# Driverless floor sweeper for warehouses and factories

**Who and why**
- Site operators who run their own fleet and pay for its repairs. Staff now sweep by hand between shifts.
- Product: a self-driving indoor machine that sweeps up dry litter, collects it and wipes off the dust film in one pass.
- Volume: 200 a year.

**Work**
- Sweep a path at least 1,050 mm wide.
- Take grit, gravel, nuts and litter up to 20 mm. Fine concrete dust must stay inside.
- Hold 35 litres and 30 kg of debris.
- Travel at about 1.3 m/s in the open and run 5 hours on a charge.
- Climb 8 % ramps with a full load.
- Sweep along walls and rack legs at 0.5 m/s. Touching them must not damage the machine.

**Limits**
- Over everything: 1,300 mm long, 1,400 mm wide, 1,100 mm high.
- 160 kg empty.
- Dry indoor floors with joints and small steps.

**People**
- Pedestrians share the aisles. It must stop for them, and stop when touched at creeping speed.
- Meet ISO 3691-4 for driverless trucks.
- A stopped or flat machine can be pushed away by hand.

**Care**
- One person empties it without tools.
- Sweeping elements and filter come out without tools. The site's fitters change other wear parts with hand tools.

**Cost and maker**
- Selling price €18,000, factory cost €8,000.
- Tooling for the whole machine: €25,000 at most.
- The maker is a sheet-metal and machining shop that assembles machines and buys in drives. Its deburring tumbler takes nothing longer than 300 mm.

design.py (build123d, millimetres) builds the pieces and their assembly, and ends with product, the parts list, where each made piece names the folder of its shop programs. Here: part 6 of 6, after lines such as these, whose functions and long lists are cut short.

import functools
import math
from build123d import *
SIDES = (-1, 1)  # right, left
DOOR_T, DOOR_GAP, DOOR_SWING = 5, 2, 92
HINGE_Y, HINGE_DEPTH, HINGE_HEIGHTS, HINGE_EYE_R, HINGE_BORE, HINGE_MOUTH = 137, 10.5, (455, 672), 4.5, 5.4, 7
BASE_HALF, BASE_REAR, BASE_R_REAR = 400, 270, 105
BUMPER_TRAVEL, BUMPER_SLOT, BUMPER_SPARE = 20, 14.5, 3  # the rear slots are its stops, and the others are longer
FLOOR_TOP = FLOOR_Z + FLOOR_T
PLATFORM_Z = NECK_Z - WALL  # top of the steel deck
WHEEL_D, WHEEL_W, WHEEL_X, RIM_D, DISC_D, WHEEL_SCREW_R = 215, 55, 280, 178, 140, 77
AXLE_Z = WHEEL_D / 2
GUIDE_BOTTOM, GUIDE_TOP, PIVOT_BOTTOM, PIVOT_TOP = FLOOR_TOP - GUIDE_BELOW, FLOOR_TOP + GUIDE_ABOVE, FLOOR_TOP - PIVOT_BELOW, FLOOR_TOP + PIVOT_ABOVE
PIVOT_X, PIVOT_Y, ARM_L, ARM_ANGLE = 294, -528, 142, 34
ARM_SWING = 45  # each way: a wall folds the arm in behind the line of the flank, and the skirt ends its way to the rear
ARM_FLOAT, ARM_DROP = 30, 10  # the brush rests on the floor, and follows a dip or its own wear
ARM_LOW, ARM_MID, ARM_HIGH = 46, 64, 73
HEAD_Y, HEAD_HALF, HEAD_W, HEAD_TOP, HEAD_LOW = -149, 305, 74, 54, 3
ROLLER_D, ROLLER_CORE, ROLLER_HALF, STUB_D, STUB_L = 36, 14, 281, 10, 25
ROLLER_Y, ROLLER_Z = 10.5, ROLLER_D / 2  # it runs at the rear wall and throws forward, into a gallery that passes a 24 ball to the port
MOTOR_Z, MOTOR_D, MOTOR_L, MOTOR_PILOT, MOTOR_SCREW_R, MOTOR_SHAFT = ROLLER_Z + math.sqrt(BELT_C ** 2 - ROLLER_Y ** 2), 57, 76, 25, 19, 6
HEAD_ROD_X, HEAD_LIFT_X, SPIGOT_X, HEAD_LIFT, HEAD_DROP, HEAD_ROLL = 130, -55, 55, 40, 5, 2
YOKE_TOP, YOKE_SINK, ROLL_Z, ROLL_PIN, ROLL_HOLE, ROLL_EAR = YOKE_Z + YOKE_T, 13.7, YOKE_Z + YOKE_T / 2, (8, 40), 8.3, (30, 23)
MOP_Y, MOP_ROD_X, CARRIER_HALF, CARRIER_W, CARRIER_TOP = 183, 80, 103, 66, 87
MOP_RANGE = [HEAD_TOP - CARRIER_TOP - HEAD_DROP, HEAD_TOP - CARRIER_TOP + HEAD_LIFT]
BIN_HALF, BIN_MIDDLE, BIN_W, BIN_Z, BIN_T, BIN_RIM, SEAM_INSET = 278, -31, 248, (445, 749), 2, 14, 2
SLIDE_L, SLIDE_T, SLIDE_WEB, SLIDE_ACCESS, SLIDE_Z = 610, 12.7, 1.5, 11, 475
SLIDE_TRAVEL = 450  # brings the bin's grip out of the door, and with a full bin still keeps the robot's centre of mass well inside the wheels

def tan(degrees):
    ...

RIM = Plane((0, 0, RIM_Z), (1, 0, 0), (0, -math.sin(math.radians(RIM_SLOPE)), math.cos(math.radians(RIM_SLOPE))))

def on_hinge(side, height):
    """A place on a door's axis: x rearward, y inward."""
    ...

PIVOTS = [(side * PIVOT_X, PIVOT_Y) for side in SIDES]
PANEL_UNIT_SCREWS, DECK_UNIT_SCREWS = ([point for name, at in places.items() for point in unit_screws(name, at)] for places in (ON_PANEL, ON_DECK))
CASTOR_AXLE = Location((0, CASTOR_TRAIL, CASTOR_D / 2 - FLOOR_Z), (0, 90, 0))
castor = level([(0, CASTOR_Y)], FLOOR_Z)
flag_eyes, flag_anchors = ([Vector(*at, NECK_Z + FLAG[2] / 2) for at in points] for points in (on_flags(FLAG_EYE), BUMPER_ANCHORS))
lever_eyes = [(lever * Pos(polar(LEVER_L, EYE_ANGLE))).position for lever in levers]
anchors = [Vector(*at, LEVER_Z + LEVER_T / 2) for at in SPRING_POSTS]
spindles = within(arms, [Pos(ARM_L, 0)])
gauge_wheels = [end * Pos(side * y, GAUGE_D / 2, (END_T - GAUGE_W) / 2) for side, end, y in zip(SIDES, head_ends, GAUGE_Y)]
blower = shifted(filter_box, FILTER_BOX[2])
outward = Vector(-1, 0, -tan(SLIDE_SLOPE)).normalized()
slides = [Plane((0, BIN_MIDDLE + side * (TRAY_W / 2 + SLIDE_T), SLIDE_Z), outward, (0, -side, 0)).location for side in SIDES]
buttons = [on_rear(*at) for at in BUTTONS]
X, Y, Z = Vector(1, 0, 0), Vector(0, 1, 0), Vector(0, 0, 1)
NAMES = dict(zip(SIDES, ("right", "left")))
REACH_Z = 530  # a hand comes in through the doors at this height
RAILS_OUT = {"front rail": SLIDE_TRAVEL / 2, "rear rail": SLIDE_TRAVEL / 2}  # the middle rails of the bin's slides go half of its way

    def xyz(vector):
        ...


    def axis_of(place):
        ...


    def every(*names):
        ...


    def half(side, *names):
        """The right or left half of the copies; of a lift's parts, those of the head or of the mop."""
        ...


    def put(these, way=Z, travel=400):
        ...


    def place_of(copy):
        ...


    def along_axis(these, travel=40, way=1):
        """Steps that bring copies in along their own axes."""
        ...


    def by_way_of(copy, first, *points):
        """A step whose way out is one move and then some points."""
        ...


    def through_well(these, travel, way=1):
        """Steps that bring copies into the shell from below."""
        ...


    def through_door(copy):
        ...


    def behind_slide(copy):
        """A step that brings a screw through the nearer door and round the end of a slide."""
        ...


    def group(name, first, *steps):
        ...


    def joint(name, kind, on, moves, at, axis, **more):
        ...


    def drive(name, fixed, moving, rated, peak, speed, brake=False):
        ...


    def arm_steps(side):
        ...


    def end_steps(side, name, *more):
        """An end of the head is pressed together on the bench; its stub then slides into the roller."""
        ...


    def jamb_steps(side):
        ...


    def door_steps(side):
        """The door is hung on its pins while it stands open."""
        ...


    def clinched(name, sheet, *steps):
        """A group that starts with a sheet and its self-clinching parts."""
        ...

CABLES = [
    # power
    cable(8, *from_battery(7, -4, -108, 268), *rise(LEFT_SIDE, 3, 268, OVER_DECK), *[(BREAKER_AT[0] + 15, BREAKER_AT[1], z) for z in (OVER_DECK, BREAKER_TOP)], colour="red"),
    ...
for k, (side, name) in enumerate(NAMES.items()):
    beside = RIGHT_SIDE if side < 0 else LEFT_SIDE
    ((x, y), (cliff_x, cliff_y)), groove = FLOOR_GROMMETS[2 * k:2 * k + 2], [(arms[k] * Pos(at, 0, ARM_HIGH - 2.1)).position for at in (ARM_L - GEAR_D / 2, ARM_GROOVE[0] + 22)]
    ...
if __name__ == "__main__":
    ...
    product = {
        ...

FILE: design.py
        "joints": [
            *[joint(f"{name} wheel", "hinge", "chassis", f"{name} wheel", (side * WHEEL_X, 0, AXLE_Z), X) for side, name in NAMES.items()],
            joint("castor swivel", "hinge", "chassis", "castor fork", castor[0].position, Z),
            joint("castor wheel", "hinge", "castor fork", "castor wheel", (castor[0] * CASTOR_AXLE).position, X),
            *[joint(f"{name} arm", "turn-slide", "chassis", f"{name} arm", (side * PIVOT_X, PIVOT_Y, FLOOR_TOP), Z, range={"slide": [-ARM_DROP, ARM_FLOAT], "turn": [-ARM_SWING, ARM_SWING]}) for side, name in NAMES.items()],
            *[joint(f"{name} brush", "hinge", f"{name} arm", f"{name} brush", spindle.position + Z * ARM_HIGH, Z * -side) for (side, name), spindle in zip(NAMES.items(), spindles)],
            joint("head lift", "slide", "chassis", "yoke", (0, HEAD_Y, FLOOR_TOP), Z, range=[-HEAD_DROP, HEAD_LIFT]),
            # The floor sets the head's roll: one gauge wheel climbs while the other stays down, and the middle rises by half as much.
            joint("head roll", "hinge", "yoke", "head", (0, HEAD_Y, ROLL_Z), Y, range=[-HEAD_ROLL, HEAD_ROLL], after={"head lift": math.ceil(HEAD_HALF * tan(HEAD_ROLL))}, holds_by="load"),
            *[joint(f"{name} gauge wheel", "hinge", "head", f"{name} gauge wheel", place.position, X) for name, place in zip(NAMES.values(), gauge_wheels)],
            joint("roller motor", "hinge", "head", "roller rotor", (HEAD_HALF, HEAD_Y, MOTOR_Z), -X),
            joint("roller", "hinge", "head", "roller", (0, HEAD_Y + ROLLER_Y, ROLLER_Z), -X),
            joint("mop lift", "slide", "chassis", "mop", (0, MOP_Y, FLOOR_TOP), Z, range=MOP_RANGE),
            joint("fan", "hinge", "chassis", "fan", blower[0].position, Z),
            *[joint(f"{name} door", "hinge", "chassis", f"{name} door", on_hinge(side, HINGE_HEIGHTS[0]).position, axis_of(on_hinge(side, 0)), range=[0, DOOR_SWING], lifts_off=True, holds_by=[f"Striker-{k}", f"Magnet-{k}"])
              for k, (side, name) in enumerate(NAMES.items(), 1)],
            *[joint(name, "slide", "chassis", name, place.position, outward, range=[0, travel], after={"right door": DOOR_SWING}, holds_by=[f"Fixed rail-{k}", f"Middle rail-{k}"])
              for k, (place, (name, travel)) in enumerate(zip(slides, RAILS_OUT.items()), 1)],
            joint("bin", "slide", "front rail", "bin", slides[0].position, outward, range=[0, SLIDE_TRAVEL / 2], after={"right door": DOOR_SWING, **RAILS_OUT}, holds_by=["Middle rail-1", "Tray rail-1"]),
            joint("stop button", "slide", "chassis", "stop head", buttons[0].position, -Y, range=[0, 5], holds_by=["Stop head-1", "Stop button-1"]),
            joint("bumper", "slide", "chassis", "bumper", (0, 0, PLATFORM_Z), Y, range=[0, BUMPER_TRAVEL]),
        ],
        "stops": [
            *[{"joint": f"{name} arm.{motion}", "at": at, "between": half(side, "Swing lever") + [other]} for k, (side, name) in enumerate(NAMES.items(), 1)
              for motion, at, other in (("turn", -ARM_SWING, f"Stop post-{k}"), ("turn", ARM_SWING, f"Stop post-{k}"), ("slide", -ARM_DROP, f"Pivot housing-{k}"), ("slide", ARM_FLOAT, f"Stop washer-{k}"))],
            # At the top, the actuator's own end switch stops a lift just before its rod bottoms
            {"joint": "head lift", "at": -HEAD_DROP, "between": ["Rod washer-1", "Guide housing-1"]}, {"joint": "head lift", "at": HEAD_LIFT, "between": ["Lift rod-1", "Lift housing-1"]},
            {"joint": "mop lift", "at": MOP_RANGE[0], "between": ["Rod washer-3", "Guide housing-3"]}, {"joint": "mop lift", "at": MOP_RANGE[1], "between": ["Lift rod-2", "Lift housing-2"]},
            *[{"joint": "head roll", "at": side * HEAD_ROLL, "between": ["Head channel-1", "Yoke-1"]} for side in SIDES],
            *[{"joint": "bumper", "at": at, "between": ["Base cover-1", "Guide spacer-1"]} for at in (0, BUMPER_TRAVEL)],
            # The stay is knotted so that it comes taut, and stops the open door, just before the ear meets the jamb
            *[{"joint": f"{name} door", "at": at, "between": pair} for k, name in enumerate(NAMES.values(), 1) for at, pair in ((0, [f"Door-{k}", f"Catch block-{k}"]), (DOOR_SWING, [f"Hinge ear-{2 * k}", "Shell-1"]))],
        ],
        "couples": [{"follows": "roller", "drive": "roller motor", "between": ["Large pulley-1", "Small pulley-1"], "belt": "Belt-1"}],
        "rolls": {"along": [0, -1, 0], "wheels": [["right wheel", "Tyre-1"], ["left wheel", "Tyre-2"], ["castor wheel", "Castor wheel-1"], ["right gauge wheel", "Gauge wheel-1"], ["left gauge wheel", "Gauge wheel-2"]]},
        "springs": [
            *[{"copy": f"Float spring-{k + 1}", "from": [f"{name} arm", [*PIVOTS[k], ARM_MID]], "to": ["chassis", [*PIVOTS[k], PIVOT_BOTTOM]]} for k, name in enumerate(NAMES.values())],
            *[{"copy": f"Return spring-{k + 1}", "from": [f"{name} arm", xyz(lever_eyes[k])], "to": ["chassis", xyz(anchors[k])]} for k, name in enumerate(NAMES.values())],
            *[{"copy": copy, "from": ["bumper", xyz(eye)], "to": ["chassis", xyz(anchor)]} for copy, eye, anchor in zip(every("Bumper spring"), flag_eyes, flag_anchors)],
        ],
        "drives": [
            *[drive(f"{name} wheel", f"Hub stator-{k}", f"Hub rotor-{k}", 14, 30, 690, True) for k, name in enumerate(NAMES.values(), 1)],
            *[drive(f"{name} brush", f"Brush motor-{k}", f"Brush shaft-{k}", 2, 4, 540) for k, name in enumerate(NAMES.values(), 1)],
            # A lift's brake is its self-locking screw, and the control board holds its current to 0.65 A, well under the rated force
            *[drive(name, f"Lift housing-{k}", f"Lift rod-{k}", 1500, 1500, 6, True) for k, name in enumerate(("head lift", "mop lift"), 1)],
            drive("roller motor", "Roller motor-1", "Roller motor shaft-1", 0.5, 1.2, 9000),
            drive("fan", "Blower housing-1", "Impeller-1", 0.18, 0.35, 90000),
        ],
        "tools": [{"on": "Bin-1", "at": [0, BIN_MIDDLE, sum(BIN_Z) / 2], "payload_kg": 30}],  # the payload is the debris in the bin
        "carries": [{"on": ["Bin-1"], "newtons": 300}],
        # Rails:    battery, 25.6 V, 100 A > plug > breaker, 80 A > main fuse block (the return buses of both blocks take every minus lead)
        #           the power button switches the battery's own output, and so every rail; its second pole tells the computer to shut down first
        #           drive rail, 24 V > two contactors in series > drive fuse block > 40 A wheel drive (2 x 15 A, 30 A peak), 15 A roller driver (10 A), 20 A blower (15 A);
        #           the precharge relay fills the drives' capacitors across the second contactor before that closes
        #           board rail, 24 V, fuse 15 A > control board; its motor side (6.4 A at most) is fed through two contacts of the safety relay in series
        #           safety relay and the brake release's charger, 24 V, fuse 2 A
        #           12 V, 10 A from the converter (fuse 10 A) > computer > lidar, screen; 5 V over USB > three cameras
        #           charge socket, 20 A > fuse 25 A; every lead of the shell passes the shell connector, so the shell lifts off after one plug, two door stays and six nuts
        # Motors:   hub motors with their encoders and spring brakes < wheel drive; roller motor, its Hall sensors and the filter's shaker < roller driver;
        #           both lifts < bridges on the control board, which reads their currents; blower < drive fuse block, its speed < control board;
        #           brush motors, each with its own driver < fuses of 3 A on the control board, which sets their speed and sense and reads their tacho
        # Brakes:   while the release button is held, the brake release opens them from its own cells, so a stopped or flat robot can be pushed
        # Sensors:  fourteen sonars in two RS-485 chains, six cliff sensors, bin sensor, vacuum sensor, battery's CAN and power button > control board
        # Stop:     both contacts of the stop button and the charge socket's pilot > the safety relay's latched stop,
        #           reset by the start button if both mirror contacts are closed; it drops the contactors and the board's
        #           motor side, so all drives lose power and the brakes close, while the computer stays on
        # Halt:     the lidar's protective field, two bumper switches, two arm switches, two door switches and the computer's output > the safety relay's
        #           self-resetting stop > safe stop inputs of the wheel drive, which brakes under power; the robot goes on by itself 2 s after all are clear.
        #           The computer's second output lets it back off a pressed bumper or a snagged arm at 0.1 m/s
        # Speeds:   the lidar's field is the stopping distance plus 300 for a foot; the front camera finds what is lower, and the computer halts for it.
        #           1.3 m/s in the open; 0.5 along walls and racks, where the arms may snag; 0.2 within 500 of an obstacle ahead,
        #           at which the robot stands 16 after the bumper has tripped, inside its travel
        # Bus:      CAN from the computer over wheel drive and roller driver to the control board
        "cables": CABLES,
        "order": [
            {"put": ["Floor plate-1"]}, clinched("left rail", "Left rail-1"), clinched("right rail", "Right rail-1"), clinched("bridge", "Lidar bridge-1"),
            group("rails", ["@left rail"], put(["@bridge"], -X, 40), put(every("Bulkhead"), -X, 40), put(["@right rail"], -X, 40)), put(every("Stop post", "Spring post", "Battery stop"), Z, 40),
            put(["@rails"], Z, 250), put(every("Floor grommet", "Wheel grommet", "Spigot wiper"), Z, 250),
            put(every("Guide housing", "Pivot housing", "Hose socket"), Z, 250), *along_axis(every("Guide screw", "Bush", "Pivot bush")),
            put(every("Wheel clamp") + every("Range sensor")[:2] + every("Sensor bracket")[:2], -Z, 60), *along_axis(every("Wheel clamp screw")[2:6] + every("Bracket screw")[:4]),
            *[{"put": screws, "path": [[0, 0, 40], [side * 200, 0, 0]]} for side, screws in zip(SIDES, (every("Wheel clamp screw")[:2], every("Wheel clamp screw")[6:]))],
            *along_axis(every("Range sensor")[2:4]), *along_axis(every("Sensor screw")[:8]),
            *[put(half(side, "Hub stator", "Hub rotor", "Tyre"), X * side, 150) for side in SIDES], *along_axis(every("Hub cover screw")),  # the motors come with these screws in
            put(every("Clamp cap"), -Z, 40), *along_axis(every("Clamp cap screw")),
            put(every("Castor plate", "Castor fork", "Castor wheel"), -Z, 60), *along_axis(every("Castor bolt")), *along_axis(every("Castor nut")),
            *arm_steps(-1), *arm_steps(1),
            group("head", ["Head channel-1"], put(every("Head spigot", "Roll ear"), Z, 40),
                  *end_steps(1, "Drive", put(["Drive pin-1"], Y, 30)), {"put": ["Roller-1"], "path": [[-STUB_L - 5, 0, 0], [0, 0, -60]]}, *end_steps(-1, "Idler"), *along_axis(every("End block screw, thread lock", "End thumb screw")),
                  *along_axis(every("Front lip", "Rear lip", "End skirt")), *along_axis(every("Lip strip")), *along_axis(every("Lip screw")),
                  put(["Motor plate-1"], X, 40), *along_axis(every("Motor plate screw, thread lock") + every("Holder screw")[1:]), put(every("Roller motor", "Roller motor shaft"), -X, 40), *along_axis(every("Roller motor screw, thread lock")),
                  put(every("Small pulley", "Large pulley"), X, 40), *along_axis(every("Small pulley screw", "Large pulley screw")),
                  {"put": ["Belt-1"], "in_place": "wound"},  # it is slipped over the flanges while the motor is still loose in its slots
                  put(["Belt guard-1"], X, 40), *along_axis(every("Guard screw")),
                  group("yoke", ["Yoke-1"], put(every("Yoke ear") + half(-1, "Guide rod"), Z, 40), *along_axis(every("Rod foot screw, thread lock"))), put(["@yoke"], Z, 120),
                  *along_axis(["Roll pin-1"], 60), *along_axis(["Roll pin washer-1"]), *along_axis(["Roll pin nut-1"])),
            group("mop", ["Mop carrier-1"], put(every("Lift ear"), Z, 40), *[put(half(side, "Buffer", "Buffer nut", "Buffer stud"), Z, 40) for side in SIDES], *along_axis(every("Buffer screw"), 60),
                  put(half(1, "Guide rod"), Z, 40), put(["Mop frame-1"], -Z, 40), *along_axis(every("Carrier screw, thread lock"))),
            put(["@head"], -Z, 200), put(["@mop"], -Z, 220), put(every("Rod washer"), Z, 40), *along_axis(every("Rod top screw")),
            clinched("deck", "Deck-1", put(every("Hanger ear"), -Z, 40), put(every("Deck grommet"), Z, 20), *[put(half(side, "Lift housing", "Lift rod"), -Z, 60) for side in SIDES],
                  *along_axis(every("Lift pin")[:2], 50), *along_axis(every("Lift pin nut")[:2], 15)),
            put(["@deck"], Z, 300), *along_axis(every("Deck screw")), *along_axis(every("Lift pin")[2:], 50), *along_axis(every("Lift pin nut")[2:], 15),
            put(every("Breaker", "Contactor", "Precharge relay", "Main fuse block", "Drive fuse block", "Shell connector"), Z, 40), *along_axis(every("Breaker screw") + every("Unit screw")[:len(DECK_UNIT_SCREWS)]),
            group("base cover", ["Base cover-1"], *along_axis(every("Catch block")[2:]), *along_axis(every("Magnet")[2:], 20, -1), *along_axis(every("Magnet nut")[2:]),
                  put(every("Bumper flag"), Z, 20), *along_axis(every("Flag washer"), 240), *along_axis(every("Flag screw"), 240)),
            put(["@base cover"], Z, 300), *[put(every(name), Z, 60) for name in ("Guide spacer", "Shell pad", "Shell spacer", "Bumper spring", "Bumper anchor", "Bumper switch", "Bumper switch screw")],
            put(["Lidar-1"], Z, 80), *along_axis(every("Lidar screw")),
            group("apron", ["Apron-1"], *[step for k, name in enumerate(NAMES.values()) for step in (
                group(f"{name} cliff sensor", [f"Sensor bracket-{3 + k}"], *along_axis([f"Range sensor-{5 + k}"]), *along_axis(every("Sensor screw")[8 + 2 * k:10 + 2 * k])), put([f"@{name} cliff sensor"], Z, 40))],
                  *along_axis(every("Bracket screw")[4:])),
            put(["@apron"], Z, 60), *along_axis(every("Apron screw")),
            clinched("electronics", "Electronics panel-1", put(every("Computer", "Wheel drive", "Roller driver", "Converter", "Safety relay", "Brake release", "Panel grommet"), -Y, 60), *along_axis(every("Unit screw")[len(DECK_UNIT_SCREWS):]),
                     put(["Control board-1"], -Y, 40), *along_axis(every("Board screw"))),
            put(["@electronics"], Z, 100), *along_axis(every("Panel screw")[:2]),
            clinched("frame", "Blower plate-1", put(every("Frame post"), -Z, 40), put(every("Frame foot"), -Z, 40), put(["Inlet spigot-1"], Z, 40),
                     clinched("filter box", "Filter box-1", put(every("Filter box end"), -Z, 100)), put(["@filter box"], Z, 60), *along_axis(every("Rivet nut")), put(["Bin seal-1"], -Z, 40),
                     clinched("shaker", "Shaker leaf-1", put(["Shaker-1"], Z, 50), *along_axis(every("Shaker nut")[:2])), put(["@shaker"], -Z, 150), *along_axis(every("Shaker nut")[2:] + ["Shaker grommet-1"]),
                     put(every("Blower housing", "Impeller"), Z, 40), *along_axis(every("Blower nut")), put(["Range sensor-7", "Vacuum sensor-1"] + every("Door switch"), Z, 40),
                     *along_axis(every("Sensor screw")[12:] + every("Door switch screw"))),
            put(["@frame"], Z, 500), *along_axis(every("Foot screw") + every("Panel screw")[2:]),
            *[put(half(side, "Fixed rail", "Middle rail", "Tray rail"), outward, 620) for side in SIDES], *along_axis(every("Rail screw")),
            {"put": ["Hose-1"], "in_place": "threaded"}, {"put": every("Hose clip"), "in_place": "opened"},
            group("shell", ["Shell-1"], *along_axis(every("Sonar", "Side camera", "Screen", "Start button", "Power button", "Charge socket", "Release button"), 60), put(every("Stop button", "Stop head"), Y, 60),
                  *[put(half(side, "Light strip"), X * side, 20) for side in SIDES],
                  *through_well(every("Sonar nut", "Button nut"), 50), *through_well(every("Side camera washer"), 30), *through_well(every("Side camera nut", "Screen screw"), 30),
                  group("hood", ["Camera hood-1"], *along_axis(["Front camera-1"]), *along_axis(every("Front camera screw")), *along_axis(["Camera window-1"])), put(["@hood"], -Y, 60), *through_well(every("Hood screw"), 20),
                  *jamb_steps(-1), *jamb_steps(1),
                  group("cap", ["Top cap-1"], *along_axis(every("Rear cap boss", "Front cap boss"), 100, -1), *along_axis(every("Cap insert"))), put(["@cap"], RIM.z_dir, 40), *through_well(every("Cap screw"), 25)),
            put(["@shell"], Z, 700), *map(through_door, every("Shell washer", "Shell nut")),
            put(["Battery-1"], X, 2 * BASE_HALF), *[{"put": [copy], "path": [xyz(first), [200, 0, 0]]} for copy, first in zip(every("Battery screw", "Battery plug"), (Z * 20, Z * 20, Y * 20))],
            *[step for k, (side, name) in enumerate(NAMES.items()) for step in (group(f"{name} hatch", [every("Hatch", "Battery hatch")[k]], put(every("Striker")[2 + 2 * k:4 + 2 * k], X * -side, 20)), put([f"@{name} hatch"], X * side, 40))],
            group("filter", ["Filter-1"], put(["Filter gasket-1"], Z, 80)), {"put": ["@filter"], "path": [[0, 0, -150], [-SLIDE_L, 0, 0]]},
            *[by_way_of(copy, Z * -100, (-BASE_HALF, BIN_MIDDLE, REACH_Z)) for copy in every("Filter screw")],
            group("bin", ["Bin-1"], group("walls", ["Bin grip-1"], *[put(half(side, "Bin baffle"), X * side, 20) for side in SIDES], *[put(half(side, "Bin side"), Y * side, 40) for side in SIDES]), put(["@walls"], Z, 320),
                  *along_axis(every("Bin handle")), *[by_way_of(copy, axis_of(place_of(copy)) * 30, (place_of(copy) * Pos(Z=30)).position + Z * 100) for copy in every("Handle washer", "Handle screw")]),
            group("tray", ["Bin tray-1"], put(every("Bin key"), Z, 80), *along_axis(every("Tray nut")), put(["@bin"], Z, 80)), {"put": ["@tray"], "path": [xyz(outward * SLIDE_TRAVEL), [-BASE_HALF, 0, 0]]}, *map(behind_slide, every("Tray screw")),
            *door_steps(-1), *door_steps(1),
            put(every("Side brush"), -Z, 60),
        ],
        "show": [
            {"move": {"head lift": HEAD_LIFT}, "seconds": 0.6},
            {"move": {"head lift": 0, "mop lift": MOP_RANGE[0] + HEAD_DROP, "left brush": 360, "right brush": 360, "roller motor": 1080, "fan": 1440}, "light": True, "seconds": 1},
            {"move": {"roll": 700, "left brush": 1800, "right brush": 1800, "roller motor": 5400, "fan": 7200}, "seconds": 2.4, "steady": True},
            {"move": {"roll": 850, "right arm.turn": ARM_SWING, "left arm.turn": ARM_SWING / 2, "left arm.slide": ARM_FLOAT / 3, "bumper": BUMPER_TRAVEL / 2, "left brush": 2160, "right brush": 2160}, "seconds": 0.6},
            {"move": {"right arm.turn": 0, "left arm.turn": 0, "left arm.slide": 0, "bumper": 0, "head lift": HEAD_LIFT, "head roll": HEAD_ROLL, "mop lift": MOP_RANGE[1], "right door": DOOR_SWING}, "seconds": 0.9},
            {"move": {**RAILS_OUT, "bin": SLIDE_TRAVEL / 2}, "seconds": 1},
        ],
        "spec": {
            "grams": 130000,
            "volts": 25.6, "watts": 600, "run_hours": 5,
        },
    }
